Hello,

We build a folding camera quadcopter that has to take off below 250 g. We need its front right motor arm as a finished, tested assembly: motor, landing leg, a radio antenna and the cables into our body. Body and blades are fixed. We plan 500,000 arms a year and aim at 6 dollars each.

The arm turns on our upright 3 mm pin, in a slot 9.45 mm high whose lower face is 33 mm above the ground. A 7.2 mm spigot, 1.8 mm high, stands round the pin on that face. From above, a follower with two lobes presses down with 25 N, on a track just under 2 mm wide at 3.3 mm radius. The arm folds 120 degrees toward the rear. Either stop must hold it with 30 mN m after friction, twice the blades' torque.

The rotor axis is 68 mm from the pin and leans 5 degrees toward it. The blades take two M1.6 screws, 10 mm apart. In hover they lift 0.61 N at 10,000 rpm and 6 mN m; in short bursts, 1.3 N at 16,000 rpm and 15 mN m. Supply is 7.7 V, with 35 W at most. Balance the rotor to ISO 21940 G6.3, for the camera's sake.

Without cables, keep the arm within 100 mm long and 58 mm from ground to rotor top, and within 17 g with cables. A 20 N knock on the foot, upward or sideways, must not bend it for good. It flies in dry weather, with dust.

Past the cable guide behind our hinge, the motor leads need 25 mm of free length and the antenna cable 70 mm, ending in a U.FL plug. The antenna covers 2.40 to 2.48 and 5.725 to 5.85 GHz at 50 ohm, with a VSWR below 2.5. Our workshops replace the arm whole.

Regards

# The design

**What the arm has to carry**

Flight loads are small. Full thrust gives 1.3 N × 68 mm = 88 N mm at the pin. The foot sets the structure. It stands about 11 mm beyond the rotor axis, so a 20 N upward knock bends the neck, some 68 mm away, with about 1.4 N m. A sideways knock acts 38 mm below the beam's middle and twists it with 0.76 N m.

**A flat motor that drives the blades directly**

A geared coreless motor, 8.5 mm across and 20 mm long, is one option. Motors of that size give a few watts, but the bursts need 15 mN m × 1,676 rad/s = 25 W. A flat outrunner can give that without gears, and its top stays about 52 mm above the ground.

Its stator is 15 mm across and 2.8 mm high. Peak torque needs 15 mN m / 7.5 mm = 2 N at the air gap, or 15 kPa over its 132 mm². The gap is 0.23 mm. Nine teeth face twelve magnets, and each tooth has 15 turns of 0.3 mm wire.

I expect 3,000 rpm/V and so 3.2 mN m/A, to be measured. Peak torque then takes about 5 A. Back-EMF is 16,000 / 3,000 = 5.3 V, and 0.26 ohm in the windings adds 1.3 V, so 6.6 V of the 7.7 V is used before the leads. Shaft power is 25 W and copper loss 6.5 W cold, which leaves 3.5 W of the 35 for iron, friction and leads. With the windings at 100 °C it is 8.5 W, and 1.5 W is left.

Eight sheets of 0.35 mm make the stack. Sheets of 0.2 mm would cut eddy loss to about a third, but take fourteen blanks a motor. The price aim decides for eight.

**Rotor, bearings and seat**

The bell is one drawn steel cup, 18 mm across and 6.5 high. Steel closes the magnets' flux path, and stamping suits the price and volume. Collars extruded under its 0.8 mm top lengthen the blade threads to 1.2 mm and the shaft's seat to 1.4 mm. A moulded nylon cage spaces the magnets.

The 2 mm shaft runs in two shielded 2 × 5 × 2.5 ball bearings, 6.9 mm apart between centres. Their inner rings are bonded under 3 N of preload, more than the 1.3 N of thrust. A collar above, and a shim and E-clip below, back up the bond.

The aluminium base could be machined from bar, but its lugs and sloping lead tray would need milling. Die casting forms them in one shot; only the fits and threads are cut. Three M1.6 screws hold it from below. At 0.04 N m each pulls about 125 N, and a 3.8 mm head spreads that to 14 MPa on the plastic floor. A closed well under the floor keeps cables off the turning shaft end and clip.

**A beam that is closed after the cables are in**

The cables must be laid in, so the beam starts as a channel, open to the rear. Left open, with 1 mm walls and about 25 mm of developed width, it would see roughly 90 MPa of shear in the sideways knock, more than PC-ABS carries. A glued cover closes the section round about 80 mm², and the stress falls to 760 / (2 × 80 × 1) = 4.8 MPa.

Shell and covers are PC-ABS. It is tough, moulds cheaply and lets radio through, which carbon-filled plastic does not. One shell combines boss, beam, seat and leg, so no joint crosses the beam between pin and motor seat. Its mould needs two slides: one for the beam's channel and the loom's groove, one for the inside of the leg. Outer walls have 1.4 degrees of draft. Holes along the leaning motor axis have 6, so that they still leave the mould upright.

The neck is the narrow place, because the loom passes through it. Two 1.4 mm floors, one on each side of the 3.9 mm tunnel, carry the leg's torque. Pockets above and below them keep the moulding from becoming solid.

**A hinge that holds at both ends**

The follower bears on a two-lobed face cam moulded into the top of the boss. A separate steel cam would wear less, but adds a piece and its fixing; the price decides for the moulded one. Its crest is passed at mid-fold, and the 34 degree ramps run on past both stops. The torque there is 25 N × tan 34° × 3.3 mm, or about 55 mN m before friction, and I estimate 35 after it, greased. The pin runs in a 3.1 mm bore, 7.3 mm long. Diagonal ramps at the beam's root meet the body as stops.

**Cables round the pin**

Three motor leads and the antenna cable share a 3 mm braided sleeve. It passes under a strap and round a groove in the back of the boss, at 5.55 mm radius. Over 120 degrees that takes up or pays out 5.55 × 2.09 = 12 mm. The cables are glued at the beam's middle rib, so this length slides through a heat-shrink tube, which is glued into the aircraft's cable guide, into the bow of the free ends.

**An antenna away from the motor leads**

In the beam, the antenna would lie along three leads that carry up to 5 A. In the leg it stands upright, with only its own cable beside it. The board is 28 × 5.4 × 0.6 mm, a printed dipole for both bands with a loading coil. It lies against the leg's outer wall, behind a cover that also forms the foot. Its cable turns under the motor, between the shaft's well and a snap-in cap, where 1.2 mm is left for a 1.13 mm cable.

**Assembly and repair**

1. Bond, insulate and wind the stator, and splice its leads.
2. Press the bearings into the base and bond the stator on.
3. Fit the rotor, shim and clip, and balance the running motor with a dab of epoxy on the cage.
4. Set the motor in the shell and drive its screws.
5. Glue in the antenna with its cable soldered on, lay the cables, and fit braid and tube.
6. Glue on the leg cover, snap in the cap, glue on the beam cover, and crimp the plug.

To replace the arm, the workshop unsolders three leads, unsnaps the plug, frees the glued tube and draws the pin. The cap pries out to reach the motor screws, but glued covers and cables make a motor change impractical. I accept that, since arms are replaced whole.

**Check against the brief**

- Length: met, about 90 mm of 100.
- Height: met, about 52 mm of 58.
- Mass: estimated at 14 g plus 1.4 g of cables, against 17; to be weighed.
- Pin, spigot, slot, blade screws, rotor position and 120 degree fold: met. The bore is 3.1 mm, the socket 7.3 × 2 mm for the 7.2 × 1.8 mm spigot, and the boss 9.3 mm high in the 9.45 mm slot. Two M1.6 threads stand 10 mm apart, on an axis 68 mm out that leans 5 degrees. The cam reaches 72 degrees from its crest; the fold takes 60 each way.
- Thrust, speed and 35 W: to be tested with the blades. The 0.35 mm sheet costs some efficiency at 1,600 Hz; its loss must be worked out before release, and 0.2 mm sheet taken if the hot motor passes 35 W.
- Hold at the stops: about 35 mN m against 30; to be tested. The follower presses on the crest with an estimated 45 to 60 MPa, so wear needs a cycling test.
- Knock on the foot: to be tested. I estimate 0.8 of yield in the neck, with higher peaks where the glue line ends. I must still work those out, and thicken the neck there if they pass yield. A crash will break the arm.
- Free cable: met. With the arm open, where it is shortest, about 30 mm of lead remain against 25, and 77 mm of antenna cable against 70. The latter ends in a U.FL plug.
- Antenna: to be tested. The lower band is narrow, and the coil is trimmed on the first lot. Copper and coil aren't in the model yet; they must first be laid out and computed for a VSWR below 2.5.
- Balance to G6.3: to be tested on each motor.
- Dust: shielded bearings; the motor itself is open, to be tested.
- Price: not costed; 6 dollars at 500,000 a year needs quotes for pieces and assembly. The one-piece shell, moulded cam, cast base, drawn bell and thicker sheet serve it.

design.py (build123d, millimetres) builds the pieces and their assembly, and ends with product, the parts list, where each made piece names the folder of its shop programs. Its other words: bodies: what moves as one, the first standing still; joins: how the copies of a body hold; joints: a tree, each at 0 in the pose drawn; flexible: thin and springy; cables: drawn only; order: each copy with the way it comes from, and how far; show: about six seconds of the product at work; stands: false if it is held, hung or bolted down; mounted: what a wall, door or bench holds; hosted: borne by the machine named in part_of; slings: cloth or cord fast to two bodies; part_of: the larger machine; in_place: wound, tied or threaded where it sits; carries: the load of its use; yearly: how many are made in a year; spec: the ratings, loads, sizes and flows of such a product; drives: what moves each axis; tools: tool points with their payload. Part 1 of 2:

FILE: design.py
"""Folding front right motor arm of a 249 g quadcopter: shell, covers, 1503 outrunner, antenna and loom."""
import functools
import math

from build123d import *


# ---- Shell. The outline is sized on the plane PLAN_Z and narrows from there down to the foot.
PLAN_Z, DRAFT, WALL = 48, 1.4, 1.0
CORE_DRAFT = 1
TOP_EDGE_R, LOW_EDGE_R = 0.7, 1.0
SEAM, LEAD_IN, SMALL_LEAD_IN = 0.15, 0.3, 0.2  # play a side round each cover; chamfers at the shell's bores and at the motor's

# Motor seat
LEAN = 5  # the motor's axis leans toward the root
RIM_Z, SEAT_R, SEAT_H = 43.9, 9.9, 10.2
SEAT_DEEP, SEAT_FLOOR, SEAT_BORE_R = 4, 1.2, 8.5
RECESS_R, RECESS_X = 8.15, -0.3  # for the cap under the motor
LEAN_DRAFT = LEAN + CORE_DRAFT  # holes along the motor's axis still leave the mould upright
NOTCH_X, NOTCH_Y, NOTCH_Z = (5.6, 8.7), (-0.7, 3.9), 34.9  # cable way from the seat into the beam
WELL_R, WELL_DEEP, WELL_T = (2.3, 3.3), 2.2, 0.6  # inside and outside: a closed well keeps the cables off the shaft's end and its clip

# Beam: a trapezoid that deepens toward the covered rear face
FRONT_Y, REAR_Y = -2.1, 6.9
BEAM_X, BLEND_X = 8.5, 12  # the beam grows out of the seat between these
TOP_Z, TOP_ALONG, TOP_ACROSS = 42.9, 0.3, 14.5  # height of the front edge; slopes in degrees
KEEL_Z, KEEL_ALONG, KEEL_ACROSS = 33.7, -1.5, -16
RAMP_X, RAMP_SKEW, RAMP_RISE, RAMP_R = 53.7, 25, 33, 2  # the diagonal ends that stop against the body
SWEEP = (-5.5, 1)  # the top sweeps down to the boss between these distances from that diagonal
NECK_X, NECK_FLARE = 53, 12
NECK_WALLS, NECK_POCKET_R = (1.6, 2.2), 1.2  # front and rear, beside the pockets that begin on that diagonal
# Two floors, from the beam's end wall to the boss, take the leg's torque: 20 N on the foot, up or sideways, stresses the neck to 0.8 of yield
NECK_FLOOR, END_WALL_X = 1.4, 51.5
OPENING_X = (8.3, 12, 48.8, 53, 55.4)  # corners of the cover's opening
OPENING_ENDS_Z = ((34.3, 41.6), (34.5, 41.1))  # its motor end and its root end
SCALLOP = 0.3  # its four corners are hollow curves: the share of their rise that is left at half their length
RIB_X, RIB_T, RIB_GAP = (20, 31, 42), 0.8, 4.4  # the cables are glued in the middle one's notch
PEGS, PEG_D, PEG_L = ((RIB_X[0], 41.7), (RIB_X[2], 33.8)), 1.2, 2

# Root boss
PIVOT_X, BOSS_R, BOSS_Z = 68, 6.65, (33, 42.3)
PIVOT_Y = FRONT_Y + BOSS_R
SOCKET_D, SOCKET_DEEP = 7.3, 2  # for a spigot of the aircraft
RING_R, WEB_T, WEBS, WEB_TURN = (4.45, 5.45), 0.8, 4, 20  # slots between the two rings of the underside
RING_DEEP, RING_FRONT = (1.7, 6.3), (212, 357)  # their depth under the loom's groove, and between these angles
PIN_D, PIN_PLAY = 3, 0.1  # the aircraft's pin runs in a greased bore from the socket to the top; both faces of the boss bear in its slot
CAM_R, CAM_RAMP, CAM_TURN = (2.3, 4.3), 34, 100  # a two-lobed face cam sunk round that bore: its track, mean slope and crest
CAM_CROWN, CAM_END, CAM_STEP = 42, 72, 6  # degrees from the crest at which the straight ramp begins and ends
FOLD = 120  # from open to lying along the aircraft
LOOM_Z, STRAP_X = 37.7, (57.8, 60)  # the loom passes under a strap and round the back of the boss
GROOVE_H, GROOVE_R, GROOVE_CORNER_R, STRAP_BULGE = 3.9, 3.7, 0.9, 0.3
LOOM_IN, LOOM_OPEN = 62, -30  # the loom's heading from +x where it meets the boss's hub, and where it leaves it with the arm open

# Leg: u points away from the motor, v across
LEG_TURN = 202
LEG_OUT, LEG_IN, LEG_IN_DRAFT = 15.2, 10.1, 0.6
LEG_HALF, LEG_FLARE, LEG_CORNER_R, ARCH_R = 4.5, 20, 2.3, 3.5
SHOULDER_U, SHOULDER_R, SHOULDER_DROP = (9, 13), (3, 2), 3.7
SHOULDER_POCKET_Z, SHOULDER_RIM_R = 39.9, 0.3
LEG_STEP_Z, LEG_ROOF_Z, ROOM_FLARE = 31.2, 38.8, 23  # the leg's walls thicken above the step
FOOT_H, HEEL_H, TONGUE_HALF, TONGUE_R = 2.5, 1.3, (2.6, 2.2), 0.8
SOLE_U, SOLE_HOLE, SOLE_HOLE_DEEP, SOLE_R = 12, (1.1, 3), 0.8, 1

# Covers
COVER_T = 1.05
CAP_ROOM = 2.8  # between the seat's floor and the cap
CAP_TAIL_U, CAP_SLOT_U, CAP_SLOT_W = 9.9, 4.6, 2.4  # its tail ends just short of the leg's cover
HOOK_X, HOOK_R, HOOK_T, HOOK_W = -0.4, 7.4, 0.95, (3.2, 2.2)  # two hooks, mirrored about the slot's line, that narrow to their tips
BARB, BARB_SLOPE, LEDGE_H = 0.5, 25, 3  # the cap holds 5 to 12 N, and is pried out at its slot to reach the motor's screws
POST_D, POST_PITCH = 1.2, (11, 8)
LEG_COVER_T, LEG_COVER_TOP = 1.1, 36.5
LEG_NOTCH_Z, LEG_NOTCH_W = 27.6, 1.4  # the slot at the cover's top
SHIN_Z, SHIN_HALF, SHIN_H, SHIN_RAMP = 13, 3.1, 0.45, 2.5  # a raised pad with bevelled sides on the cover's lower third

# ---- Motor: heights from the base's mounting face
# Rotor
BELL_D, BELL_H, BELL_GAP, BELL_EDGE_R = 18, 6.5, 0.6, 0.6
BELL_T, BELL_WALL, BELL_INNER_R = 0.8, 0.65, 0.5  # the sheet, and the wall where it is skimmed true for the magnets
SHAFT_HUB_D, SHAFT_HUB_H, BLADE_HUB_D, BLADE_HUB_H = 2.8, 0.6, 2.25, 0.4  # collars, extruded from the metal of their own holes
HUB_MOUTH_R = 0.2
BAR_W, SPOKE_W, WINDOW_R, WINDOW_CORNER_R = 4, 1.4, (3.1, 7.7), 0.7
BLADE_PITCH, MARK_PITCH, MARK_D = 10, 14.6, 1.1
THREAD_D, THREAD_P = 1.6, 0.35  # M1.6, for the blades and for the base
POLES, MAGNET_T, MAGNET_H, MAGNET_ARC, MAGNET_GLUE = 12, 0.6, 4, 25, 0.02  # north and south in turn face the stator
CAGE_H, CAGE_TOOTH_L, CAGE_PLAY = 0.6, 2, 0.4  # the ring that spaces the magnets; their play in it, in degrees
PUTTY = (0.4, 1.8)  # thick and long; the balancing machine sets each rotor's own amount and place

# Stator
TEETH, STATOR_D, STATOR_BORE, YOKE_R, TOOTH_W, SHOE_R, SLOT_GAP = 9, 15, 6.6, 4.25, 1.5, 6.85, 1.1
LAMINATION_R, STATOR_Z = 0.2, 5.5
SHEETS, SHEET_T = 8, 0.35
INSULATION_T, INSULATION_R = 0.1, (3.8, 7.4)  # the bore and the shoes' faces stay bare
WIRE_D, COIL_R, COIL_LAYERS = 0.32, 4.34, (1, 2, 2, 2, 3, 3, 2)  # 15 turns a tooth

# Shaft and bearings
SHAFT_D, SHAFT_PRESS, SHAFT_SLIP, COLLAR_D, COLLAR_H, SHAFT_TAIL = 2, 0.03, 0.02, 3, 0.7, 0.8
BEARING_D, BEARING_W, BEARING_STEP_D, BEARING_PRESS = 5, 2.5, 4.2, 0.01  # MR52ZZ
SHIM_D, SHIM_BORE, SHIM_T, CLIP_PLAY = 3.2, 2.15, 0.2, 0.05
CLIP_GROOVE_D, CLIP_D, CLIP_T = 1.5, 4, 0.4  # DIN 6799 1.5
CLIP_GROOVE_W = 0.5

# Base
MOTOR_TURN = LEG_TURN - 180  # one lug points at the leg, and the cap's hooks stand beside the other two
TUBE_D, SPIGOT_D, SPIGOT_H, GLUE_PLAY = 7.4, 6.8, 0.4, 0.08
SPIGOT_TAPER = 15
LUGS, LUG_CIRCLE, LUG_R, LUG_H = 3, 11, 1.75, 2.4
TRAY_L, TRAY_W, TRAY_T, TRAY_SLOPE, TRAY_TURN = 6.9, 3.4, 1, 25, -8  # the lead tray points at the cable way
CAST_DRAFT = 2
SCREW_L, SCREW_HEAD_D, SCREW_HEAD_H, SCREW_HOLE = 3, 3.8, 0.7, 1.8  # wafer heads: tightened to 0.04 N m, they press the floor with 14 MPa
SPLICE_W, SPLICE_L = 1.35, 2.6

BELL_Z = SEAT_DEEP + BELL_GAP
TUBE_H = BELL_Z + BELL_H - BELL_T - SHAFT_HUB_H - COLLAR_H
STACK_H = SHEETS * SHEET_T
MAGNET_Z = STATOR_Z + (STACK_H - MAGNET_H) / 2
CLIP_Z = -SPIGOT_H - SHIM_T - CLIP_PLAY - CLIP_T
SHAFT_END_Z = CLIP_Z - SHAFT_TAIL

# ---- Antenna and loom
ANTENNA_L, ANTENNA_W, ANTENNA_T, ANTENNA_Z = 28, 5.4, 0.6, 3.1
ANTENNA_CORNER_R, FEED_X, FEED_HOLES = 0.5, 1.3, (0.5, 0.8)  # plated holes for the cable's core and screen
LEAD_D, COAX_D, STRAND_D, CORE_D = 1.15, 1.13, 0.6, 0.24
BRAID_D, BRAID_BORE = 3.6, 3.0
LOOM_START, LOOM_OUT, LOOM_LEVEL = (50, 2.2), 20, 5
LOOM_R = GROOVE_R + BRAID_D / 2 + 0.05  # round the hub, and at its other bends
SHRINK_RISE, SHRINK_GAP, SHRINK_L, SHRINK_LAP, SHRINK_T = 14, 6, 9.2, 3.6, 0.22
PLUG_AT, PLUG_TILT, PLUG_D, PLUG_H, PLUG_L = (19.6, 12, 69.5), 47, 2.3, 1.8, 3.3
FOLD_RANGE = (LOOM_OPEN - LOOM_OUT, LOOM_OPEN - LOOM_OUT + FOLD)

# The cables' free ends, beyond the shrink tube; a lead's last stretch is stripped and tinned
RED_END = ((85.5, 16.1, 42.2), (86.6, 17.7, 45.1), (84.3, 20, 53.7), (81.1, 19.6, 58), (77.9, 18, 62.2), (73.7, 15.5, 64.4), (70.6, 13.7, 64),
           (68.3, 12.5, 65.1))
WHITE_END = ((85.5, 17.3, 42.1), (86.8, 19, 45.3), (84.4, 21.3, 52.7), (81.1, 20.9, 59.8), (78.6, 19.3, 64.6), (74, 16.9, 66.4), (69.9, 14.7, 66.1),
             (67.7, 13.6, 66.7))
BLACK_END = ((85.7, 17.4, 41.1), (87.9, 19.5, 45), (85.2, 21.6, 56.8), (83.9, 20.9, 62.8), (81, 19.4, 67.1), (77.4, 17.8, 67.7), (74.2, 16.5, 67.9),
             (72.2, 15.6, 69.3))
COAX_END = ((85.6, 16.1, 41), (88.1, 16.4, 45.4), (80.5, 15.6, 52.2), (74.7, 15, 55.1), (69.4, 14.4, 57.1), (66.4, 14, 60.4), (63.7, 13.6, 62.9),
            (59.6, 13.2, 63.8), (54.2, 12.8, 63.1), (44.6, 12.2, 61), (35.4, 12, 59.2), (31, 12, 59.9), (26.1, 12, 63))

RIM = Pos(0, 0, RIM_Z) * Rot(0, LEAN, 0)
FLOOR = RIM * Pos(0, 0, -SEAT_DEEP)
MOTOR = FLOOR * Rot(0, 0, MOTOR_TURN)
LEG = Rot(0, 0, LEG_TURN)
PIVOT = Pos(PIVOT_X, PIVOT_Y, 0)
CAP_DROP = SEAT_FLOOR + CAP_ROOM
HOOK_CATCH = CAP_DROP + LEDGE_H
CAP = MOTOR * Pos(0, 0, -CAP_DROP)
UPRIGHT = Rot(90, 0, 0)  # turns a sketch plane from level to upright
FAR = 100  # well outside the arm
ON_BASE = (Align.CENTER, Align.CENTER, Align.MIN)


def tan(degrees):
    return math.tan(math.radians(degrees))


def spot(place, x=0, y=0, z=0):
    return (place * Pos(x, y, z)).position


def inset(z):
    """How far the draft has drawn the skin in at this height."""
    return (PLAN_Z - z) * tan(DRAFT)


def top_z(x, y):
    return TOP_Z + (x - BLEND_X) * tan(TOP_ALONG) + (y - FRONT_Y) * tan(TOP_ACROSS)


def keel_z(x, y):
    return KEEL_Z + (x - BLEND_X) * tan(KEEL_ALONG) + (y - FRONT_Y) * tan(KEEL_ACROSS)


def neck_y(x):
    """The rear face flares out to the boss."""
    return REAR_Y + (x - NECK_X) * tan(NECK_FLARE)


def off_hub(heading, r, along=0, z=0):
    """A place on the line that passes the pivot at r on this heading, with the pivot on its right."""
    return PIVOT * Rot(0, 0, heading) * Pos(along, r, z)


def toward_hub(r, y):
    """The x at which the loom's way in, passing the pivot at r, crosses this y."""
    touch = spot(off_hub(LOOM_IN, r))
    return touch.X - (touch.Y - y) / tan(LOOM_IN)


def leg_in(z):
    return LEG_IN + (RIM_Z - SEAT_H - z) * tan(LEG_IN_DRAFT)


def leg_outline(z, wall, u_in, flare=LEG_FLARE):
    """The leg's trapezoid at this height, a wall inside the skin, from the outer face in to u_in."""
    u_out = LEG_OUT - inset(z) - wall
    narrow = LEG_HALF - (inset(z) + wall) * tan(45 - LEG_FLARE / 2)
    wide = narrow + (u_out - u_in) * tan(flare)
    return [(u_out, -narrow), (u_out, narrow), (u_in, wide), (u_in, -wide)]


def leg_room(z, u_in, play=0.0):
    """The inside of the leg, below its step."""
    return leg_outline(z, WALL + play, u_in, ROOM_FLARE)


def leg_throat(z, u_in, play=0.0):
    """The inside above the step: no wider than at the heel, so that its core draws down through the leg."""
    return leg_room(HEEL_H, u_in, play + (z - LEG_STEP_Z) * tan(CORE_DRAFT))


def creases(part):
    """The edges at which two faces meet at an angle."""
    sides = {}
    for face in part.faces():
        for edge in face.edges():
            sides.setdefault(edge, []).append(face.normal_at(edge @ 0.5))
    return [edge for edge, normals in sides.items() if normals[0].dot(normals[-1]) < 0.95]


def ramp_x(y):
    """Where the beam's diagonal end meets the neck."""
    return RAMP_X + (REAR_Y - y) * tan(RAMP_SKEW)


def blend(x0, z0, x1, z1):
    """An S-curve from the line z0(x) at x0 to the line z1(x) at x1."""
    third = (x1 - x0) / 3
    return [(x0, z0(x0)), (x0 + third, z0(x0 + third)), (x1 - third, z1(x1 - third)), (x1, z1(x1))]


def over_beam():
    """What lies above the beam, which flows out of the seat's rim and down to the boss."""
    with BuildPart() as room:
        for y in (-30, 30):
            top = lambda x: top_z(x, y)
            rise = blend(BEAM_X, lambda x: RIM_Z - x * tan(LEAN), BLEND_X, top)
            fall = blend(ramp_x(y) + SWEEP[0], top, ramp_x(y) + SWEEP[1], lambda x: BOSS_Z[1])
            with BuildSketch(Plane.XZ.offset(-y)):
                with BuildLine():
                    Bezier(*rise)
                    Line(rise[-1], fall[0])
                    Bezier(*fall)
                    Polyline(fall[-1], (FAR, BOSS_Z[1]), (FAR, FAR), (BEAM_X, FAR), rise[0])
                make_face()
        loft(ruled=True)
    return room.part


def under_beam():
    """What lies below the keel, which flows out of the seat's underside."""
    with BuildPart() as room:
        for y in (-30, 30):
            drop = blend(BEAM_X, lambda x: RIM_Z - SEAT_H / math.cos(math.radians(LEAN)) - x * tan(LEAN), BLEND_X, lambda x: keel_z(x, y))
            with BuildSketch(Plane.XZ.offset(-y)):
                with BuildLine():
                    Bezier(*drop)
                    Polyline(drop[-1], (FAR, keel_z(FAR, y)), (FAR, -FAR), (BEAM_X, -FAR), drop[0])
                make_face()
        loft(ruled=True)
    return room.part


def over_seat():
    """What lies above the seat's rim and the leg's shoulder."""
    with BuildPart() as room:
        with BuildSketch(Plane(RIM * LEG * UPRIGHT)) as profile:
            Polygon((-45, 0), (SHOULDER_U[0], 0), (SHOULDER_U[1], -SHOULDER_DROP), (45, -SHOULDER_DROP), (45, 40), (-45, 40), align=None)
            for corner, radius in zip(((SHOULDER_U[0], 0), (SHOULDER_U[1], -SHOULDER_DROP)), SHOULDER_R):
                fillet(profile.vertices().sort_by_distance(corner)[0], radius)
        extrude(amount=45, both=True)
        split(bisect_by=Plane.YZ.offset(BEAM_X), keep=Keep.BOTTOM)
    return room.part


def under_seat():
    """What lies below the seat and inside the leg."""
    with BuildPart() as room:
        with BuildSketch(Plane(RIM * LEG * UPRIGHT)) as profile:
            corners = [spot((RIM * LEG).inverse() * LEG, leg_in(z), 0, z) for z in (RIM_Z - SEAT_H, -5)]
            Polygon((-25, -SEAT_H), (-25, corners[1].Z), (corners[1].X, corners[1].Z), (corners[0].X, -SEAT_H), align=None)
            fillet(profile.vertices().sort_by_distance((LEG_IN, -SEAT_H))[0], ARCH_R)
        extrude(amount=25, both=True)
        split(bisect_by=Plane.YZ.offset(BEAM_X), keep=Keep.BOTTOM)
    return room.part


def under_neck():
    """What the step at the root takes off the keel."""
    with BuildPart() as room:
        with BuildSketch(Plane(Pos(RAMP_X, REAR_Y, BOSS_Z[0]) * Rot(0, 0, RAMP_SKEW) * UPRIGHT)) as step:
            Polygon((0, 0), (FAR, 0), (FAR, -SEAT_H), (-SEAT_H / tan(RAMP_RISE), -SEAT_H), align=None)
            fillet(step.vertices().sort_by_distance((0, 0))[0], RAMP_R)
        extrude(amount=FAR, both=True)
    return room.part


@functools.cache
def skin():
    """The outer shape of the shell and its covers."""
    with BuildPart() as body:
        with BuildSketch(Plane.XY.offset(PLAN_Z)) as plan:
            Circle(SEAT_R)
            with Locations(LEG):
                Polygon(*leg_outline(PLAN_Z, 0, 3), align=None)
            Polygon((0, FRONT_Y), (PIVOT_X, FRONT_Y), (PIVOT_X, neck_y(PIVOT_X)), (NECK_X, REAR_Y), (0, REAR_Y), align=None)
            with Locations(PIVOT):
                Circle(BOSS_R)
            blends = [((SEAT_R, FRONT_Y), 3), ((BEAM_X, REAR_Y), 1), ((NECK_X, REAR_Y), 2), ((PIVOT_X - 5, REAR_Y + 2), 4)]
            for side in (1, -1):
                blends += [(spot(LEG, 7.5, side * 6.5), 10), (spot(LEG, LEG_OUT, side * LEG_HALF), LEG_CORNER_R)]
            for corner, radius in blends:
                fillet(plan.vertices().sort_by_distance(corner)[0], radius)
        extrude(amount=-PLAN_Z, taper=DRAFT)
        add([over_seat(), under_seat()], mode=Mode.SUBTRACT)
        add([over_beam(), under_beam()], mode=Mode.SUBTRACT)
        fillet([e for e in creases(body.part) if e.center().Z > LOOM_Z], TOP_EDGE_R)
        fillet([e for e in creases(body.part) if FOOT_H < e.center().Z < LOOM_Z], LOW_EDGE_R)
        add(under_neck(), mode=Mode.SUBTRACT)
    return body.part


# ---- The rooms in the shell
def opening(y, wall=WALL, play=0.0):
    """The outline (x, z) of the beam's channel at this depth."""
    play += max(REAR_Y - y, 0) * tan(CORE_DRAFT)
    x = [OPENING_X[0] + play, OPENING_X[1] + play, *(x - play for x in OPENING_X[2:])]
    (low_0, high_0), (low_1, high_1) = OPENING_ENDS_Z
    lows = [low_0, keel_z(x[1], y) + wall, keel_z(x[2], y) + wall, low_1, low_1]
    highs = [high_0, top_z(x[1], y) - wall, top_z(x[2], y) - wall, high_1, high_1]
    sides = [[(a, z + way * play) for a, z in zip(x, heights)] for way, heights in ((1, lows), (-1, highs))]
    with BuildSketch() as outline:
        with BuildLine():
            for motor_end, wide_0, wide_1, neck, root_end in sides:
                for narrow, wide in ((motor_end, wide_0), (neck, wide_1)):
                    Bezier(narrow, ((narrow[0] + wide[0]) / 2, narrow[1] + (2 * SCALLOP - 0.5) * (wide[1] - narrow[1])), wide)
                Line(wide_0, wide_1)
                Line(neck, root_end)
            for end in (0, -1):
                Line(sides[0][end], sides[1][end])
        make_face()
    return outline.sketch


COVER_BACK = Plane(origin=(0, REAR_Y - COVER_T, PLAN_Z), x_dir=(1, 0, 0), z_dir=(0, 1, -tan(DRAFT)))
CHANNEL_Y = FRONT_Y + inset(LOOM_Z) + WALL
NECK_FRONT_Y = FRONT_Y + inset(LOOM_Z) + NECK_WALLS[0]
TUNNEL_Y = LOOM_START[1] - BRAID_D / 2 - 0.1


def channel():
    """The beam's wire channel, open to the rear, round its ribs and peg sockets."""
    with BuildPart() as ribs:
        with BuildSketch(Plane.XZ.offset(-REAR_Y)):
            with Locations([(x, LOOM_Z) for x in RIB_X]):
                Rectangle(RIB_T, 20)
            with Locations(PEGS):
                Circle(PEG_D / 2 + SEAM + RIB_T)
        extrude(amount=REAR_Y - FRONT_Y, taper=-0.5)
        split(bisect_by=COVER_BACK, keep=Keep.BOTTOM)
        with BuildSketch(Plane.YZ):  # the cables' way through the ribs
            r, flare = LOOM_START[1] - TUNNEL_Y, 3
            bottom = [(LOOM_START[1] + r * math.cos(math.radians(a)), LOOM_Z + r * math.sin(math.radians(a))) for a in (90 + flare, 180, 270 - flare)]
            with BuildLine():
                ThreePointArc(*bottom)
                Polyline(bottom[-1], (REAR_Y, LOOM_Z - RIB_GAP / 2), (REAR_Y, LOOM_Z + RIB_GAP / 2), bottom[0])
            make_face()
        extrude(amount=PIVOT_X, mode=Mode.SUBTRACT)
        with BuildSketch(Plane.XZ.offset(-REAR_Y)):
            with Locations(PEGS):
                Circle(PEG_D / 2 + SEAM)
        extrude(amount=REAR_Y - CHANNEL_Y - 0.2, taper=0.5, mode=Mode.SUBTRACT)
    with BuildPart() as end_wall:  # it closes the beam's box, behind the cover's tongue
        with BuildSketch(Plane.XY.offset(PLAN_Z)):
            face = [(STRAP_X[0], neck_y(STRAP_X[0])), (NECK_X, REAR_Y), (END_WALL_X, REAR_Y)]
            Polygon((END_WALL_X - 0.3, FRONT_Y), (STRAP_X[0], FRONT_Y), *[(x, y - COVER_T - SEAM) for x, y in face], align=None)
        extrude(amount=SEAT_H * 2, dir=(0, -tan(DRAFT), -1))
    with BuildPart() as room:
        for y in (CHANNEL_Y, REAR_Y + 2):
            with BuildSketch(Plane.XZ.offset(-y)):
                add(opening(y))
        loft(ruled=True)
        add([ribs.part, end_wall.part], mode=Mode.SUBTRACT)
    return room.part


def groove_plan(grow=0.0):
    """Seen from above: from the beam's channel along the neck's front wall, and round the hub."""
    r, floor_y = GROOVE_R - grow, TUNNEL_Y - grow
    with BuildSketch() as plan:
        turn = spot(off_hub(LOOM_IN, r, r * tan((LOOM_IN - LOOM_OPEN) / 2)))
        out = spot(off_hub(LOOM_OPEN, r, BOSS_R))
        start = END_WALL_X - 1
        Polygon((start, floor_y), (toward_hub(r, floor_y), floor_y), (turn.X, turn.Y), (out.X, out.Y), (out.X + 1, 30), (start, 30), align=None)
        fillet(plan.vertices().sort_by_distance(turn)[0], r)
    return plan.sketch


def groove(reach=14):
    """The loom's tunnel through the neck, on each side of its strap, and its groove round the back of the boss."""
    with BuildPart() as room:
        with BuildSketch(Plane.XZ.offset(-reach)):
            grow = (reach - REAR_Y) * tan(0.5)
            for x0, x1 in ((END_WALL_X - 2, STRAP_X[0]), (STRAP_X[1], PIVOT_X + 2 * BOSS_R)):
                with Locations(((x0 + x1) / 2, LOOM_Z)):
                    RectangleRounded(x1 - x0 + 2 * grow, GROOVE_H + 2 * grow, GROOVE_CORNER_R)
        extrude(amount=reach - FRONT_Y, taper=0.5)
        with BuildSketch(Plane.XY.offset(BOSS_Z[0])):
            add(groove_plan())
        extrude(amount=BOSS_Z[1] - BOSS_Z[0], mode=Mode.INTERSECT)
    return room.part


def neck_inside_y(x):
    return neck_y(x) - inset(LOOM_Z) - NECK_WALLS[1]


def neck_pocket(way):
    """It cores out the neck above (way 1) or below (way -1) the loom's tunnel."""
    with BuildPart() as room:
        with BuildSketch(Plane.XY.offset(LOOM_Z + way * (GROOVE_H / 2 + NECK_FLOOR))) as plan:
            front_x, rear_x = (ramp_x(y) for y in (NECK_FRONT_Y, neck_inside_y(RAMP_X)))
            Polygon((front_x, NECK_FRONT_Y), (PIVOT_X, NECK_FRONT_Y), (PIVOT_X, neck_inside_y(PIVOT_X)), (rear_x, neck_inside_y(rear_x)), align=None)
            with Locations(PIVOT):
                Circle(RING_R[1] + WALL, mode=Mode.SUBTRACT)
            add(plan.faces().sort_by(Axis.X)[0], mode=Mode.REPLACE)
            fillet(plan.vertices(), NECK_POCKET_R)
        extrude(amount=way * 6, taper=-CORE_DRAFT)
    return room.part


def strap_core():
    """It comes down through the upper floor, joins the two halves of the tunnel, and forms the strap's rounded back."""
    with BuildPart() as room:
        with BuildSketch(Plane.XY.offset(LOOM_Z - GROOVE_H / 2 - 0.1)) as plan:
            x0, x1, front = STRAP_X[0] - 0.5, STRAP_X[1] + 0.5, (NECK_FRONT_Y + TUNNEL_Y) / 2
            back = [(x, neck_inside_y(x) - 0.1) for x in (x1, x0)]
            with BuildLine():
                Polyline(back[1], (x0, front), (x1 + 0.3, front), back[0])
                SagittaArc(*back, STRAP_BULGE)
            make_face()
            fillet(plan.vertices(), 0.3)
        extrude(amount=10, taper=-0.5)
    return room.part


def ring_slots():
    """Between the two rings of the boss's underside."""
    with BuildPart() as room:
        for deep, in_front in zip(RING_DEEP, (False, True)):
            with BuildSketch(Plane(PIVOT * Pos(0, 0, BOSS_Z[0] - 0.5))):
                Circle(RING_R[1])
                Circle(RING_R[0], mode=Mode.SUBTRACT)
                with PolarLocations(0, WEBS // 2, WEB_TURN, 180):
                    Rectangle(3 * BOSS_R, WEB_T, mode=Mode.SUBTRACT)
                if in_front:
                    rays = [spot(Rot(0, 0, angle), FAR) for angle in (RING_FRONT[0], sum(RING_FRONT) / 2, RING_FRONT[1])]
                    Polygon((0, 0), *[(ray.X, ray.Y) for ray in rays], align=None, mode=Mode.INTERSECT)
            extrude(amount=deep + 0.5, taper=0.6)
    return room.part


def cam_z(angle):
    """The track's height so many degrees from a crest: a parabola, then a helix that runs on past the open and the folded stop."""
    lead, angle = math.radians(sum(CAM_R) / 2 * tan(CAM_RAMP)), abs(angle)
    return BOSS_Z[1] - 0.05 - lead * (angle ** 2 / (2 * CAM_CROWN) if angle < CAM_CROWN else angle - CAM_CROWN / 2)


def cam_lobe():
    """The aircraft's 25 N spring and its follower press the arm on either stop with 55 mN m, before friction; the track is greased."""
    with BuildPart() as lobe:
        foot = cam_z(CAM_END) - WALL
        for angle in range(-CAM_END - CAM_STEP, CAM_END + 2 * CAM_STEP, CAM_STEP):
            with BuildSketch(Plane(Rot(0, 0, angle) * UPRIGHT)):
                with Locations((CAM_R[0] - 0.3, foot)):
                    Rectangle(CAM_R[1] - CAM_R[0] + 0.6, cam_z(angle) - foot, align=Align.MIN)
        loft()
    return lobe.part


def pivot_bore():
    """The socket below and the pin's bore, each mouth with a lead-in, and the cam's recess above."""
    (low, high), (hub, track) = BOSS_Z, CAM_R
    floor_z, ceiling_z, socket, bore = cam_z(CAM_END), low + SOCKET_DEEP, SOCKET_D / 2, (PIN_D + PIN_PLAY) / 2
    with BuildPart() as room:
        with BuildSketch(Plane.XZ):
            lean = (high + 1 - floor_z) * tan(CORE_DRAFT)
            Polygon((hub, floor_z), (track, floor_z), (track + lean, high + 1), (hub - lean, high + 1), align=None)
        revolve(axis=Axis.Z)
        with PolarLocations(0, 2, CAM_TURN):
            add(cam_lobe(), mode=Mode.SUBTRACT)
        with BuildSketch(Plane.XZ):
            mouth = socket + SOCKET_DEEP * tan(CORE_DRAFT)
            Polygon((0, low - LEAD_IN), (mouth + SMALL_LEAD_IN + LEAD_IN, low - LEAD_IN), (mouth, low + SMALL_LEAD_IN), (socket, ceiling_z),
                    (bore + LEAD_IN, ceiling_z), (bore, ceiling_z + LEAD_IN), (bore, high - LEAD_IN), (bore + 1.5 * LEAD_IN, high + LEAD_IN / 2),
                    (0, high + LEAD_IN / 2), align=None)
        revolve(axis=Axis.Z)
    return PIVOT * room.part


def well():
    """The base's pilot, and below it the room in which the shaft's end and its clip turn."""
    with BuildPart() as room:
        with BuildSketch(Plane.XZ):
            pilot, step = SPIGOT_D / 2 + 0.1, SPIGOT_H + 0.1
            Polygon((0, 0.3), (pilot + 0.3 * tan(SPIGOT_TAPER), 0.3), (pilot - step * tan(SPIGOT_TAPER), -step),
                    (WELL_R[0] + (WELL_DEEP - step) * tan(LEAN_DRAFT), -step), (WELL_R[0], -WELL_DEEP), (0, -WELL_DEEP), align=None)
        revolve(axis=Axis.Z)
    return FLOOR * room.part


def beside_hooks(r0, r1, width, taper):
    """Two upright blocks from r0 to r1, from the ledges' top down through the seat's floor."""
    middle = spot(MOTOR, HOOK_X, z=LEDGE_H / 2)
    with BuildPart() as blocks:
        with BuildSketch(Plane(Pos(middle.X, middle.Y, middle.Z + LEDGE_H) * Rot(0, 0, MOTOR_TURN))):
            with GridLocations(1, r0 + r1, 1, 2):
                RectangleRounded(width, r1 - r0, 0.25)
        extrude(amount=-(1.5 * LEDGE_H + SEAT_FLOOR + 0.5), taper=-taper)
        split(bisect_by=Plane(MOTOR).offset(LEDGE_H), keep=Keep.BOTTOM)
    return blocks.part


def hook_windows():
    """Deep enough for a hook that its barb has bent back."""
    return beside_hooks(HOOK_R - HOOK_T - BARB - SEAM, HOOK_R + 0.05, HOOK_W[0] + SEAM, 0.5)


def cable_notch():
    with BuildPart() as room:
        with BuildSketch(Plane.XY.offset(NOTCH_Z)):
            with Locations((sum(NOTCH_X) / 2, sum(NOTCH_Y) / 2)):
                RectangleRounded(NOTCH_X[1] - NOTCH_X[0], NOTCH_Y[1] - NOTCH_Y[0], 0.3)
        extrude(amount=PLAN_Z - NOTCH_Z, taper=-0.5)
    return room.part


def leg_channel():
    with BuildPart() as room:
        for outline, heights in ((leg_room, (-1, LEG_STEP_Z)), (leg_throat, (LEG_STEP_Z - 1, LEG_ROOF_Z))):
            for z in heights:
                with BuildSketch(Plane(LEG * Pos(0, 0, z))):
                    Polygon(*outline(z, 4), align=None)
            loft(ruled=True)
    return room.part


def foot_room(play=0.0):
    """What the leg leaves to the foot: all below FOOT_H but a tongue of its outer wall."""
    with BuildPart() as room:
        with Locations((LEG_IN, 0, FOOT_H)):
            Box(LEG_OUT, LEG_OUT, 2 * FOOT_H, align=(Align.CENTER, Align.CENTER, Align.MAX))
        with BuildSketch(Plane.YZ.offset(antenna_u(FOOT_H) - SEAM)) as tongue:
            root, tip = (half - play for half in TONGUE_HALF)
            Polygon((-root, FOOT_H + SEAM), (-tip, HEEL_H + play), (tip, HEEL_H + play), (root, FOOT_H + SEAM), align=None)
            fillet(tongue.vertices().group_by(Axis.Y)[0], TONGUE_R)
        extrude(amount=2 * WALL, taper=-CORE_DRAFT, mode=Mode.SUBTRACT)
    return room.part


LUG_PLACES = [Rot(0, 0, (k + 0.5) * 360 / LUGS) * Pos(LUG_CIRCLE / 2, 0, 0) for k in range(LUGS)]


@functools.cache
def make_arm_shell():
    with BuildPart() as bore:
        with BuildSketch(Plane.XY.offset(RIM_Z + 2)):
            Circle(SEAT_BORE_R)
        extrude(amount=-SEAT_H, taper=CORE_DRAFT)
        split(bisect_by=Plane(FLOOR))
        add(beside_hooks(HOOK_R - 0.2, SEAT_R, HOOK_W[0] + 1.8, CORE_DRAFT), mode=Mode.SUBTRACT)  # ledges for the cap's hooks
        with BuildSketch(Plane(MOTOR * LUG_PLACES[1] * Pos(0, 0, 1))):  # two cheeks clock the motor by one lug
            with GridLocations(1, 2 * (LUG_R + 0.65), 1, 2):
                RectangleRounded(1.8, 0.8, 0.3)
        extrude(amount=-2, taper=-LEAN_DRAFT, mode=Mode.SUBTRACT)
    with BuildPart() as recess:
        with BuildSketch(Plane.XY.offset(RIM_Z - SEAT_H - 3)):
            with Locations((RECESS_X, 0)):
                Circle(RECESS_R + 0.05)
        extrude(amount=SEAT_H, taper=CORE_DRAFT)
        split(bisect_by=Plane(FLOOR).offset(-SEAT_FLOOR), keep=Keep.BOTTOM)
        with BuildSketch(Plane(FLOOR).offset(-WELL_DEEP - WELL_T)):
            Circle(WELL_R[1] - (WELL_DEEP + WELL_T - SEAT_FLOOR) * tan(SPIGOT_TAPER))
        extrude(amount=WELL_DEEP, taper=-SPIGOT_TAPER, mode=Mode.SUBTRACT)
    with BuildPart() as shell:
        add(skin())
        with BuildSketch(Plane(LEG * Pos(0, 0, SHOULDER_POCKET_Z))) as pocket:
            Polygon(*leg_outline(SHOULDER_POCKET_Z, WALL, SEAT_R + 0.3), align=None)
            fillet(pocket.vertices(), 0.7)
        extrude(amount=PLAN_Z - SHOULDER_POCKET_Z, taper=-2, mode=Mode.SUBTRACT)
        fillet([e for e in creases(shell.part) if e.center().X < 0 and e.center().Z > SHOULDER_POCKET_Z + 0.1], SHOULDER_RIM_R)

        add(bore.part, mode=Mode.SUBTRACT)
        add(recess.part, mode=Mode.SUBTRACT)
        add(well(), mode=Mode.SUBTRACT)
        with BuildSketch(Plane(MOTOR).offset(-SEAT_FLOOR)):  # screw holes, narrowest under the heads
            with Locations(LUG_PLACES):
                Circle(SCREW_HOLE / 2)
        extrude(amount=SEAT_FLOOR, taper=-LEAN_DRAFT, mode=Mode.SUBTRACT)
        add(hook_windows(), mode=Mode.SUBTRACT)
        add(cable_notch(), mode=Mode.SUBTRACT)

        add(leg_channel(), mode=Mode.SUBTRACT)
        add(LEG * foot_room(SEAM), mode=Mode.SUBTRACT)

        add(channel(), mode=Mode.SUBTRACT)
        add([neck_pocket(1), neck_pocket(-1)], mode=Mode.SUBTRACT)
        add(groove(), mode=Mode.SUBTRACT)
        add(strap_core(), mode=Mode.SUBTRACT)

        add(ring_slots(), mode=Mode.SUBTRACT)
        add(pivot_bore(), mode=Mode.SUBTRACT)
    return shell.part


# ---- Covers
def make_beam_cover():
    with BuildPart() as cover:
        with BuildSketch(Plane.XY.offset(PLAN_Z)):
            face = [(0, REAR_Y), (NECK_X, REAR_Y), (STRAP_X[0], neck_y(STRAP_X[0]))]
            Polygon(*[(x, y - COVER_T) for x, y in face], *face[::-1], align=None)
        extrude(amount=SEAT_H * 2, dir=(0, -tan(DRAFT), -1))
        with BuildSketch(Plane.XZ.offset(-REAR_Y - 1)) as outline:
            add(opening(REAR_Y - inset(LOOM_Z) - COVER_T, play=SEAM))
            fillet(outline.vertices().filter_by(lambda v: abs(v.X - OPENING_X[3]) > 1), 0.5)
        extrude(amount=3, mode=Mode.INTERSECT)
        with Locations([Pos(x, REAR_Y - inset(z) - COVER_T / 2, z) * UPRIGHT for x, z in PEGS]):  # locating pegs
            Cone(PEG_D / 2, PEG_D / 2 - 0.04, COVER_T / 2 + PEG_L, align=ON_BASE)
        chamfer(cover.edges().filter_by(GeomType.CIRCLE).sort_by(Axis.Y)[:len(PEGS)], 0.2)
    return cover.part


def make_motor_cap():
    level = spot(CAP).Z
    middle, seat_axis = spot(CAP.inverse(), RECESS_X, 0, level), spot(CAP.inverse(), 0, 0, level)
    toward_leg = Pos(seat_axis.X, seat_axis.Y) * Rot(0, 0, LEG_TURN - MOTOR_TURN)
    with BuildPart() as hooks:
        with BuildSketch(Plane.YZ):
            crest, back = HOOK_CATCH + BARB * tan(BARB_SLOPE), HOOK_R - HOOK_T
            tip = crest + 1.1
            Polygon((back, 0), (HOOK_R, 0), (HOOK_R, HOOK_CATCH), (HOOK_R + BARB, crest), (HOOK_R + BARB, crest + 0.15),
                    (HOOK_R - 0.1, tip), (back + 0.1, tip), (back, HOOK_CATCH), align=None)
            mirror(about=Plane.YZ)
        extrude(amount=HOOK_W[0], both=True)
        with BuildSketch(Plane.XZ):
            wide, narrow = (width / 2 for width in HOOK_W)
            Polygon((-wide, 0), (wide, 0), (narrow, tip), (-narrow, tip), align=None)
        extrude(amount=SEAT_R, both=True, mode=Mode.INTERSECT)
    with BuildPart() as cap:
        with BuildSketch() as outline:
            with Locations((middle.X, middle.Y)):
                Circle(RECESS_R - 0.25)
            with Locations(toward_leg):
                Polygon(*leg_throat(level, 4, 2 * SEAM), align=None)
                with Locations((CAP_TAIL_U, 0)):
                    Rectangle(LEG_OUT, 2 * SEAT_R, align=(Align.MIN, Align.CENTER), mode=Mode.SUBTRACT)
                with Locations((CAP_SLOT_U, 0)):  # the antenna cable turns through this slot
                    RectangleRounded(LEG_OUT, CAP_SLOT_W, 0.8, align=(Align.MIN, Align.CENTER), mode=Mode.SUBTRACT)
            fillet(outline.vertices().filter_by(lambda v: abs(spot(toward_leg.inverse(), v.X, v.Y).X - CAP_TAIL_U) < 0.01), 0.4)
        extrude(amount=-COVER_T)
        with BuildSketch():  # posts that stand on the seat's floor
            with GridLocations(*POST_PITCH, 2, 2):
                Circle(POST_D / 2)
        extrude(amount=CAP_ROOM, taper=2)
        with Locations((HOOK_X, 0)):
            add(hooks.part)
    return cap.part


def antenna_u(z):
    """The antenna lies against the leg's outer wall."""
    return LEG_OUT - inset(z) - WALL


def sole_hole():
    """It cores out the foot."""
    with BuildPart() as room:
        with BuildSketch():
            with Locations((SOLE_U, 0)):
                RectangleRounded(*SOLE_HOLE, 0.3)
        extrude(amount=SOLE_HOLE_DEEP, taper=2)
    return room.part


def make_leg_cover():
    with BuildPart() as cover:
        for z in (0, FOOT_H + 0.2):  # the foot
            with BuildSketch(Plane.XY.offset(z)) as section:
                Polygon(*leg_outline(z, 0, leg_in(z)), align=None)
                fillet(section.vertices(), LOW_EDGE_R + 0.05)
        loft(ruled=True)
        fillet(cover.faces().sort_by(Axis.Z)[0].edges(), SOLE_R)
        add(foot_room(), mode=Mode.INTERSECT)
        for outline, heights in ((leg_room, (FOOT_H - 0.5, LEG_STEP_Z - SEAM)), (leg_throat, (LEG_STEP_Z - SEAM, LEG_COVER_TOP))):
            for z in heights:  # the plate between the leg's side walls
                with BuildSketch(Plane.XY.offset(z)):
                    Polygon(*outline(z, leg_in(z) + SEAM, SEAM), align=None)
                    split(bisect_by=Plane.YZ.offset(leg_in(z) + SEAM + LEG_COVER_T), keep=Keep.BOTTOM)
            loft(ruled=True)
        for proud, grow in ((-0.1, 1), (SHIN_H, 0)):  # the raised pad
            with BuildSketch(Plane(Pos(leg_in(FOOT_H) + SEAM, 0, FOOT_H) * Rot(0, -LEG_IN_DRAFT, 0) * Pos(-proud, 0, 0) * Plane.YZ.location)):
                with Locations((0, 0.4 * (1 - grow) - 0.2)):
                    Rectangle(2 * (SHIN_HALF + 0.7 * grow), SHIN_Z - FOOT_H + (SHIN_RAMP + 0.4) * grow - SHIN_RAMP, align=(Align.CENTER, Align.MIN))
        loft(ruled=True)
        with BuildSketch(Plane.YZ):
            with Locations((0, LEG_NOTCH_Z + 5)):
                SlotOverall(10, LEG_NOTCH_W, rotation=90)
        extrude(amount=LEG_OUT, mode=Mode.SUBTRACT)
        for z in (7, 27):  # pads that hold the antenna down
            with BuildSketch(Plane.YZ.offset(antenna_u(z) - ANTENNA_T - SEAM)):
                with Locations((-2, z), (2, z)):
                    RectangleRounded(WALL, 3, 0.3)
            extrude(amount=leg_in(z) + COVER_T / 2 - antenna_u(z) + ANTENNA_T, taper=-CORE_DRAFT)
        add(sole_hole(), mode=Mode.SUBTRACT)
    return cover.part


# ---- Motor
TRAY = Rot(0, 0, TRAY_TURN) * Pos(TRAY_L, 0, TRAY_T) * Rot(0, TRAY_SLOPE, 0)


def base_blank():
    """The base's lugs, lead tray and tube as cast."""
    with BuildPart() as blank:
        with BuildSketch() as star:
            Circle(TUBE_D / 2 + 0.4)
            with Locations(LUG_PLACES):
                Circle(LUG_R)
                Rectangle(LUG_CIRCLE / 2, 2 * LUG_R, align=(Align.MAX, Align.CENTER))
            fillet(star.vertices().filter_by(lambda v: math.hypot(v.X, v.Y) < LUG_CIRCLE / 2), 0.8)
        extrude(amount=LUG_H)
        draft(blank.faces().filter_by(Plane.XY, reverse=True), Plane.XY, CAST_DRAFT)
        with BuildPart() as tray:
            with BuildSketch(Plane(Rot(0, 0, TRAY_TURN))):
                RectangleRounded(TRAY_L, TRAY_W, 0.6, align=(Align.MIN, Align.CENTER))
            extrude(amount=LUG_H)
            draft(tray.faces().filter_by(Plane.XY, reverse=True), Plane.XY, CAST_DRAFT)
            split(bisect_by=Plane(TRAY), keep=Keep.BOTTOM)
        Cone(TUBE_D / 2 + 0.1, TUBE_D / 2 + 0.1 - TUBE_H * tan(1.5), TUBE_H, align=ON_BASE)
        with BuildSketch():
            Circle(SPIGOT_D / 2)
        extrude(amount=-SPIGOT_H, taper=SPIGOT_TAPER)
    return blank.part


def make_motor_base():
    with BuildPart() as base:
        add(base_blank())
        with BuildSketch(Plane.XZ):  # stator seat
            r = (STATOR_BORE - GLUE_PLAY) / 2
            Polygon((r, STATOR_Z), (TUBE_D, STATOR_Z), (TUBE_D, TUBE_H), (r - SMALL_LEAD_IN, TUBE_H), (r, TUBE_H - LEAD_IN), align=None)
        revolve(axis=Axis.Z, mode=Mode.SUBTRACT)
        with BuildSketch(Plane.XZ):  # two bearing seats and the step between them
            r, step, low, high = (BEARING_D - BEARING_PRESS) / 2, BEARING_STEP_D / 2, BEARING_W - SPIGOT_H, TUBE_H - BEARING_W
            Polygon((0, -SPIGOT_H), (r + SMALL_LEAD_IN, -SPIGOT_H), (r, SMALL_LEAD_IN - SPIGOT_H), (r, low), (step, low), (step, high),
                    (r, high), (r, TUBE_H - SMALL_LEAD_IN), (r + SMALL_LEAD_IN, TUBE_H), (0, TUBE_H), align=None)
        revolve(axis=Axis.Z, mode=Mode.SUBTRACT)
        with Locations(LUG_PLACES):
            Cylinder(THREAD_D / 2, LUG_H, align=ON_BASE, mode=Mode.SUBTRACT)
    return base.part


def stator_outline():
    with BuildSketch() as outline:
        Circle(STATOR_D / 2)
        Circle(SHOE_R, mode=Mode.SUBTRACT)
        with PolarLocations(SHOE_R, TEETH, 180 / TEETH):
            Rectangle(2, SLOT_GAP, mode=Mode.SUBTRACT)
        Circle(YOKE_R)
        with PolarLocations(0, TEETH):
            Rectangle(SHOE_R + 0.2, TOOTH_W, align=(Align.MIN, Align.CENTER))
        fillet(outline.vertices().filter_by(lambda v: math.hypot(v.X, v.Y) > YOKE_R - 0.01), LAMINATION_R)
    return outline.sketch


def make_lamination():
    with BuildPart() as sheet:
        with BuildSketch():
            add(stator_outline())
            Circle(STATOR_BORE / 2, mode=Mode.SUBTRACT)
        extrude(amount=SHEET_T)
    return sheet.part


def make_slot_insulation():
    """Epoxy powder, fused onto the bonded stack: it lines the slots and covers both ends, with every burr and corner under the wire."""
    with BuildPart() as coat:
        with BuildSketch(Plane.XY.offset(-INSULATION_T)):
            add(stator_outline())
            offset(amount=INSULATION_T)
            Circle(INSULATION_R[1], mode=Mode.INTERSECT)
            Circle(INSULATION_R[0], mode=Mode.SUBTRACT)
        extrude(amount=STACK_H + 2 * INSULATION_T)
        extrude(stator_outline(), amount=STACK_H, mode=Mode.SUBTRACT)
    return coat.part


def make_coil():
    wide, high = TOOTH_W + 2 * INSULATION_T, STACK_H + 2 * INSULATION_T
    with BuildPart() as coil:
        for k, layers in enumerate(COIL_LAYERS):
            build = WIRE_D * (1 + 0.87 * (layers - 1))
            with BuildPart():
                with BuildSketch(Plane.YZ.offset(COIL_R + k * WIRE_D)):
                    RectangleRounded(wide + 2 * build, high + 2 * build + 0.1, build + 0.2)
                turn = extrude(amount=WIRE_D)
                fillet(turn.edges().filter_by(Plane.YZ), WIRE_D * 0.35)
        with Locations((COIL_R, 0)):
            Box(2 * SHOE_R, wide, high, mode=Mode.SUBTRACT)
    return coil.part


def windows():
    with BuildSketch() as four:
        Circle(WINDOW_R[1])
        Circle(WINDOW_R[0], mode=Mode.SUBTRACT)
        Rectangle(BELL_D, BAR_W, mode=Mode.SUBTRACT)
        Rectangle(SPOKE_W, BELL_D, mode=Mode.SUBTRACT)
        fillet(four.vertices(), WINDOW_CORNER_R)
    return four.sketch


# Where each collar stands, its outside, its height and its hole: the shaft's, and two M1.6 for the blades' pivot screws
BELL_HUBS = ((0, SHAFT_HUB_D, SHAFT_HUB_H, SHAFT_D), *[(side * BLADE_PITCH / 2, BLADE_HUB_D, BLADE_HUB_H, THREAD_D) for side in (-1, 1)])
MAGNET_R = BELL_D / 2 - BELL_WALL - MAGNET_GLUE
CAGE_Z = MAGNET_Z + MAGNET_H

def make_rotor_bell():
    with BuildPart() as bell:
        with BuildSketch(Plane.XZ) as profile:
            r, ceiling, shoulder = BELL_D / 2, BELL_H - BELL_T, CAGE_Z + CAGE_H - BELL_Z
            seat = r - BELL_WALL
            Polygon((0, ceiling), (r - BELL_T, ceiling), (r - BELL_T, shoulder), (seat, shoulder), (seat, SMALL_LEAD_IN),
                    (seat + SMALL_LEAD_IN, 0), (r, 0), (r, BELL_H), (0, BELL_H), align=None)
            fillet(profile.vertices().sort_by_distance((r, BELL_H))[0], BELL_EDGE_R)
            fillet(profile.vertices().sort_by_distance((r - BELL_T, ceiling))[0], BELL_INNER_R)
        revolve(axis=Axis.Z)
        for x, outside, height, hole in BELL_HUBS:
            with Locations((x, 0, ceiling - height)):
                Cylinder(outside / 2, height, align=ON_BASE)
                Cylinder(hole / 2, height + BELL_T, align=ON_BASE, mode=Mode.SUBTRACT)
        top = bell.faces().sort_by(Axis.Z)[-1]
        fillet([edge for mouth in top.inner_wires() for edge in mouth.edges()], HUB_MOUTH_R)
        with BuildSketch():
            add(windows())
            with GridLocations(MARK_PITCH, 1, 2, 1):
                Circle(MARK_D / 2)
        extrude(amount=BELL_H, mode=Mode.SUBTRACT)
    return bell.part


def make_magnet():
    with BuildPart() as magnet:
        with BuildSketch(Plane.XZ):
            with Locations((MAGNET_R, 0)):
                Rectangle(MAGNET_T, MAGNET_H, align=(Align.MAX, Align.MIN))
        revolve(axis=Axis.Z, revolution_arc=MAGNET_ARC)
    return magnet.part


def make_magnet_cage():
    """A ring that lies on the bell's shoulder, with a tooth between each two magnets."""
    arc = 360 / POLES - MAGNET_ARC - CAGE_PLAY
    with BuildPart() as tooth:
        with BuildSketch(Plane.XZ):
            with Locations((MAGNET_R, 0)):
                Rectangle(MAGNET_T, CAGE_TOOTH_L, align=Align.MAX)
        revolve(axis=Axis.Z, revolution_arc=arc)
        chamfer(tooth.faces().sort_by(Axis.Z)[0].edges().filter_by(GeomType.LINE), SMALL_LEAD_IN)
    with BuildPart() as cage:
        Cylinder(MAGNET_R, CAGE_H, align=ON_BASE)
        Hole(MAGNET_R - MAGNET_T)
        with PolarLocations(0, POLES, MAGNET_ARC + CAGE_PLAY / 2):
            add(tooth.part)
    return cage.part


def make_balance_putty():
    """A dab on the cage's inner face, across from the clip's back."""
    (thick, long), r = PUTTY, MAGNET_R - MAGNET_T
    with BuildPart() as dab:
        with BuildSketch(Plane.YZ.offset(r - thick)):
            SlotOverall(long, CAGE_H)
        extrude(amount=2 * thick)
        fillet(dab.faces().sort_by(Axis.X)[0].edges(), thick / 2)
        Cylinder(r, 2 * CAGE_H, mode=Mode.INTERSECT)
    return dab.part


def shaft_profile(stock=0.0):
    """(r, z) from the clip's end to the bell's; stock is left on the journal, its shoulder and the bell's seat."""
    r, top, groove_r = (SHAFT_D - SHAFT_SLIP) / 2 + stock, BELL_Z + BELL_H, CLIP_GROOVE_D / 2
    seat, ceiling = (SHAFT_D + SHAFT_PRESS) / 2 + stock, TUBE_H + COLLAR_H
    tail = [(0, SHAFT_END_Z), (r - SMALL_LEAD_IN, SHAFT_END_Z), (r, SHAFT_END_Z + LEAD_IN)]
    clip_groove = [(r, CLIP_Z), (groove_r, CLIP_Z), (groove_r, CLIP_Z + CLIP_GROOVE_W), (r, CLIP_Z + CLIP_GROOVE_W)]
    collar = [(r, TUBE_H - stock), (COLLAR_D / 2, TUBE_H - stock), (COLLAR_D / 2, ceiling), (seat, ceiling)]
    return [*tail, *clip_groove, *collar, (seat, top - SMALL_LEAD_IN), (seat - SMALL_LEAD_IN, top), (0, top)]


def make_shaft():
    with BuildPart() as shaft:
        with BuildSketch(Plane.XZ):
            Polygon(*shaft_profile(), align=None)
        revolve(axis=Axis.Z)
    return shaft.part


def make_bearing_inner_ring():
    with BuildPart() as ring:
        Cylinder(SHAFT_D / 2 + 0.45, BEARING_W, align=ON_BASE)
        Hole(SHAFT_D / 2)
    return ring.part


def make_bearing_outer_ring():
    """With its two shields, which lie a little below its faces."""
    with BuildPart() as ring:
        Cylinder(BEARING_D / 2, BEARING_W, align=ON_BASE)
        chamfer(ring.edges().filter_by(GeomType.CIRCLE), 0.1)
        Hole(SHAFT_D / 2 + 0.5)
        with Locations((0, 0, 0), (0, 0, BEARING_W)):
            Cylinder(BEARING_STEP_D / 2, 0.4, mode=Mode.SUBTRACT)
    return ring.part


def make_shim():
    with BuildPart() as shim:
        Cylinder(SHIM_D / 2, SHIM_T, align=ON_BASE)
        Hole(SHIM_BORE / 2)
    return shim.part


def make_e_clip():
    with BuildPart() as clip:
        with BuildSketch():
            Circle(CLIP_D / 2)
            Circle(CLIP_GROOVE_D / 2, mode=Mode.SUBTRACT)
            Polygon((0, -0.64), (0.6, -0.64), (CLIP_D / 2, -1), (CLIP_D / 2, 1), (0.6, 0.64), (0, 0.64), align=None, mode=Mode.SUBTRACT)
            with Locations((-0.45, 0.8), (-0.45, -0.8)):
                Circle(0.45, mode=Mode.SUBTRACT)
        extrude(amount=CLIP_T)
    return clip.part


def make_motor_screw():
    with BuildPart() as screw:
        Cylinder(SCREW_HEAD_D / 2, SCREW_HEAD_H, align=ON_BASE)
        fillet(screw.edges().sort_by(Axis.Z)[-1], 0.4)
        with BuildSketch():
            Circle(THREAD_D / 2)
        extrude(amount=-SCREW_L)
        chamfer(screw.edges().sort_by(Axis.Z)[0], 0.19)
        with BuildSketch(Plane.XY.offset(SCREW_HEAD_H)):
            Rectangle(1.7, 0.4)
            Rectangle(0.4, 1.7)
        extrude(amount=-0.55, mode=Mode.SUBTRACT)
    return screw.part


def make_splice():
    """A solder joint in its heat-shrink sleeve, as one solid along x"""
    with BuildPart() as splice:
        with BuildSketch(Plane.YZ):
            RectangleRounded(SPLICE_W, SPLICE_W, 0.45)
        extrude(amount=SPLICE_L)
        chamfer(splice.edges().filter_by(Plane.YZ), 0.08)
    return splice.part


# ---- Antenna and loom
def make_antenna():
    with BuildPart() as board:
        with BuildSketch():
            RectangleRounded(ANTENNA_L, ANTENNA_W, ANTENNA_CORNER_R)
            for x, hole in zip((-FEED_X, FEED_X), FEED_HOLES):
                with Locations((x, 0)):
                    Circle(hole / 2, mode=Mode.SUBTRACT)
        extrude(amount=ANTENNA_T)
    return board.part


SHRINK = off_hub(LOOM_OUT, LOOM_R, LOOM_LEVEL, LOOM_Z) * Rot(0, -SHRINK_RISE, 0) * Pos(SHRINK_GAP, 0, 0)
LOOM_WAY = [(*LOOM_START, LOOM_Z), (toward_hub(LOOM_R, LOOM_START[1]), LOOM_START[1], LOOM_Z),
            spot(off_hub(LOOM_IN, LOOM_R, LOOM_R * tan((LOOM_IN - LOOM_OUT) / 2), LOOM_Z)), spot(SHRINK, -SHRINK_GAP), spot(SHRINK, SHRINK_LAP)]
LOOM_PATH = Wire(FilletPolyline(*LOOM_WAY, radius=LOOM_R).edges())


def make_braid():
    with BuildPart() as braid:
        with BuildSketch(Plane(origin=LOOM_PATH @ 0, z_dir=LOOM_PATH % 0)):
            Circle(BRAID_D / 2)
            Circle(BRAID_BORE / 2, mode=Mode.SUBTRACT)
        sweep(path=LOOM_PATH)
    return braid.part


def make_shrink_tube():
    """Shrunk onto the braid's end over a mandrel, so that the four cables slide through it; along x."""
    with BuildPart() as tube:
        with BuildSketch():
            inside = [(0, BRAID_D / 2), (SHRINK_LAP + 0.1, BRAID_D / 2), (SHRINK_LAP + 1.1, BRAID_BORE / 2), (SHRINK_L, BRAID_BORE / 2)]
            Polygon(*inside, *[(x, r + SHRINK_T) for x, r in inside[::-1]], align=None)
        revolve(axis=Axis.X)
    return tube.part


def make_antenna_plug():
    """U.FL type: it mates along -z, and the cable leaves along +x."""
    with BuildPart() as plug:
        with Locations((0, 0, 0.7 - PLUG_H / 2)):
            Cylinder(PLUG_D / 2, PLUG_H)
        chamfer(plug.edges().sort_by(Axis.Z)[-1], 0.2)
        with Locations((1.2, 0, 0)):
            Box(1.6, 1.7, 1.3)
        with BuildSketch(Plane.YZ):
            Circle(0.65)
        extrude(amount=PLUG_L)
        for x in (2.2, 2.85):  # crimp tabs
            with BuildSketch(Plane.YZ.offset(x)):
                Circle(0.78)
            extrude(amount=0.45)
        with BuildSketch(Plane.XY.offset(0.7 - PLUG_H)):
            Circle(0.95)
            Circle(0.3, mode=Mode.SUBTRACT)
        extrude(amount=0.9, mode=Mode.SUBTRACT)
    return plug.part


ANTENNA = LEG * Pos(antenna_u(ANTENNA_Z), 0, ANTENNA_Z) * Rot(0, DRAFT - 90, 0) * Pos(ANTENNA_L / 2, 0, 0)
PLUG = Pos(PLUG_AT) * Rot(0, PLUG_TILT, 0) * UPRIGHT
BEARING_Z = (-SPIGOT_H, TUBE_H - BEARING_W)
COIL_PLACES = [MOTOR * Rot(0, 0, k * 360 / TEETH) * Pos(0, 0, STATOR_Z + STACK_H / 2) for k in range(TEETH)]
SPLICE_PLACES = [MOTOR * TRAY * Pos(-SPLICE_L - 0.4, k * (SPLICE_W + 0.05), SPLICE_W / 2) for k in (-1, 0, 1)]
STAR_POINT = MOTOR * LUG_PLACES[1] * Pos(0.2, -SPLICE_L / 2, LUG_H + SPLICE_W / 2) * Rot(0, 0, 90)


# ---- Cable ways
def strung(points, body="arm"):
    points = [Vector(p) for p in points]
    steps = [(b - a).normalized() for a, b in zip(points, points[1:])]
    ways = [steps[0], *[(a + b).normalized() for a, b in zip(steps, steps[1:])], steps[-1]]
    return [[body, tuple(p), tuple(way)] for p, way in zip(points, ways)]


def in_loom(side, up):
    """One of the four cables, which lie two by two through the ribs, the braid and the shrink tube; they wind on and off the hub."""
    half = LEAD_D / 2 + 0.02
    _, round_strap, to_hub, _, _, rise, _ = LOOM_PATH.order_edges()
    middle = [("arm", Vector(x, LOOM_START[1], LOOM_Z), Vector(1, 0, 0)) for x in (*RIB_X, LOOM_START[0])]
    middle += [("arm", edge @ share, edge % share) for edge, share in ((round_strap, 0), (round_strap, 0.5), (to_hub, 0), (to_hub, 0.8))]
    middle += [("aircraft", rise @ share, rise % share) for share in (0, 1)]
    middle += [("aircraft", spot(SHRINK, SHRINK_L - 1.5), LOOM_PATH % 1)]
    across = lambda way: Vector(0, 0, 1).cross(way).normalized()
    return [[body, tuple(p + across(way) * side * half + way.cross(across(way)) * up * half), tuple(way)] for body, p, way in middle]


def through_loom(in_arm, side, up, free):
    """The hub pays out 12 mm of it between open and folded: that slides through the shrink tube, into the bow of its free end."""
    inside = in_loom(side, up)
    return [*strung([*in_arm, inside[0][1]])[:-1], *inside, *strung([inside[-1][1], *free], "aircraft")[1:]]


def lead(k, into_beam, side, up, end):
    """From its splice on the motor's tray, through the loom, to where its insulation ends."""
    start = [spot(SPLICE_PLACES[k], SPLICE_L + x) for x in (-0.2, 1)]
    return through_loom([*start, *into_beam], side, up, end[:-1])


def coax():
    """From the antenna's feed up the leg, between the shaft's well and the cap, through the loom to the plug."""
    on_board = ANTENNA_T + COAX_D / 2
    up_leg = [spot(ANTENNA, x, 0, on_board + lift) for x, lift in ((FEED_X, 0), (6, 0.05), (11, 0.1), (ANTENNA_L / 2, 0.2))]
    turn = [spot(LEG * Pos(8.8, 0, 33.6) * Rot(0, -angle, 0), 3.7) for angle in (30, 60, 90)]
    under_well = [spot(FLOOR, x, y, COAX_D / 2 + lift - CAP_DROP) for x, y, lift in ((-4, -1.7, 0.04), (0, -0.2, 0.04), (4, 0.8, 0.04), (8, 1.4, 0.2))]
    free = [*COAX_END, spot(PLUG, PLUG_L + 2), spot(PLUG, PLUG_L - 0.2)]
    return through_loom([*up_leg, *turn, *under_well, (14, 1.6, 36.4)], -1, -1, free)


def coax_core():
    """The screen is soldered to the nearer pad; the core starts at the other, and runs inside the screen to the plug's pin."""
    stripped = [spot(ANTENNA, x, 0, z) for x, z in ((-FEED_X, ANTENNA_T - 0.2), (-0.5, ANTENNA_T + COAX_D / 2))]
    return strung(stripped) + coax()
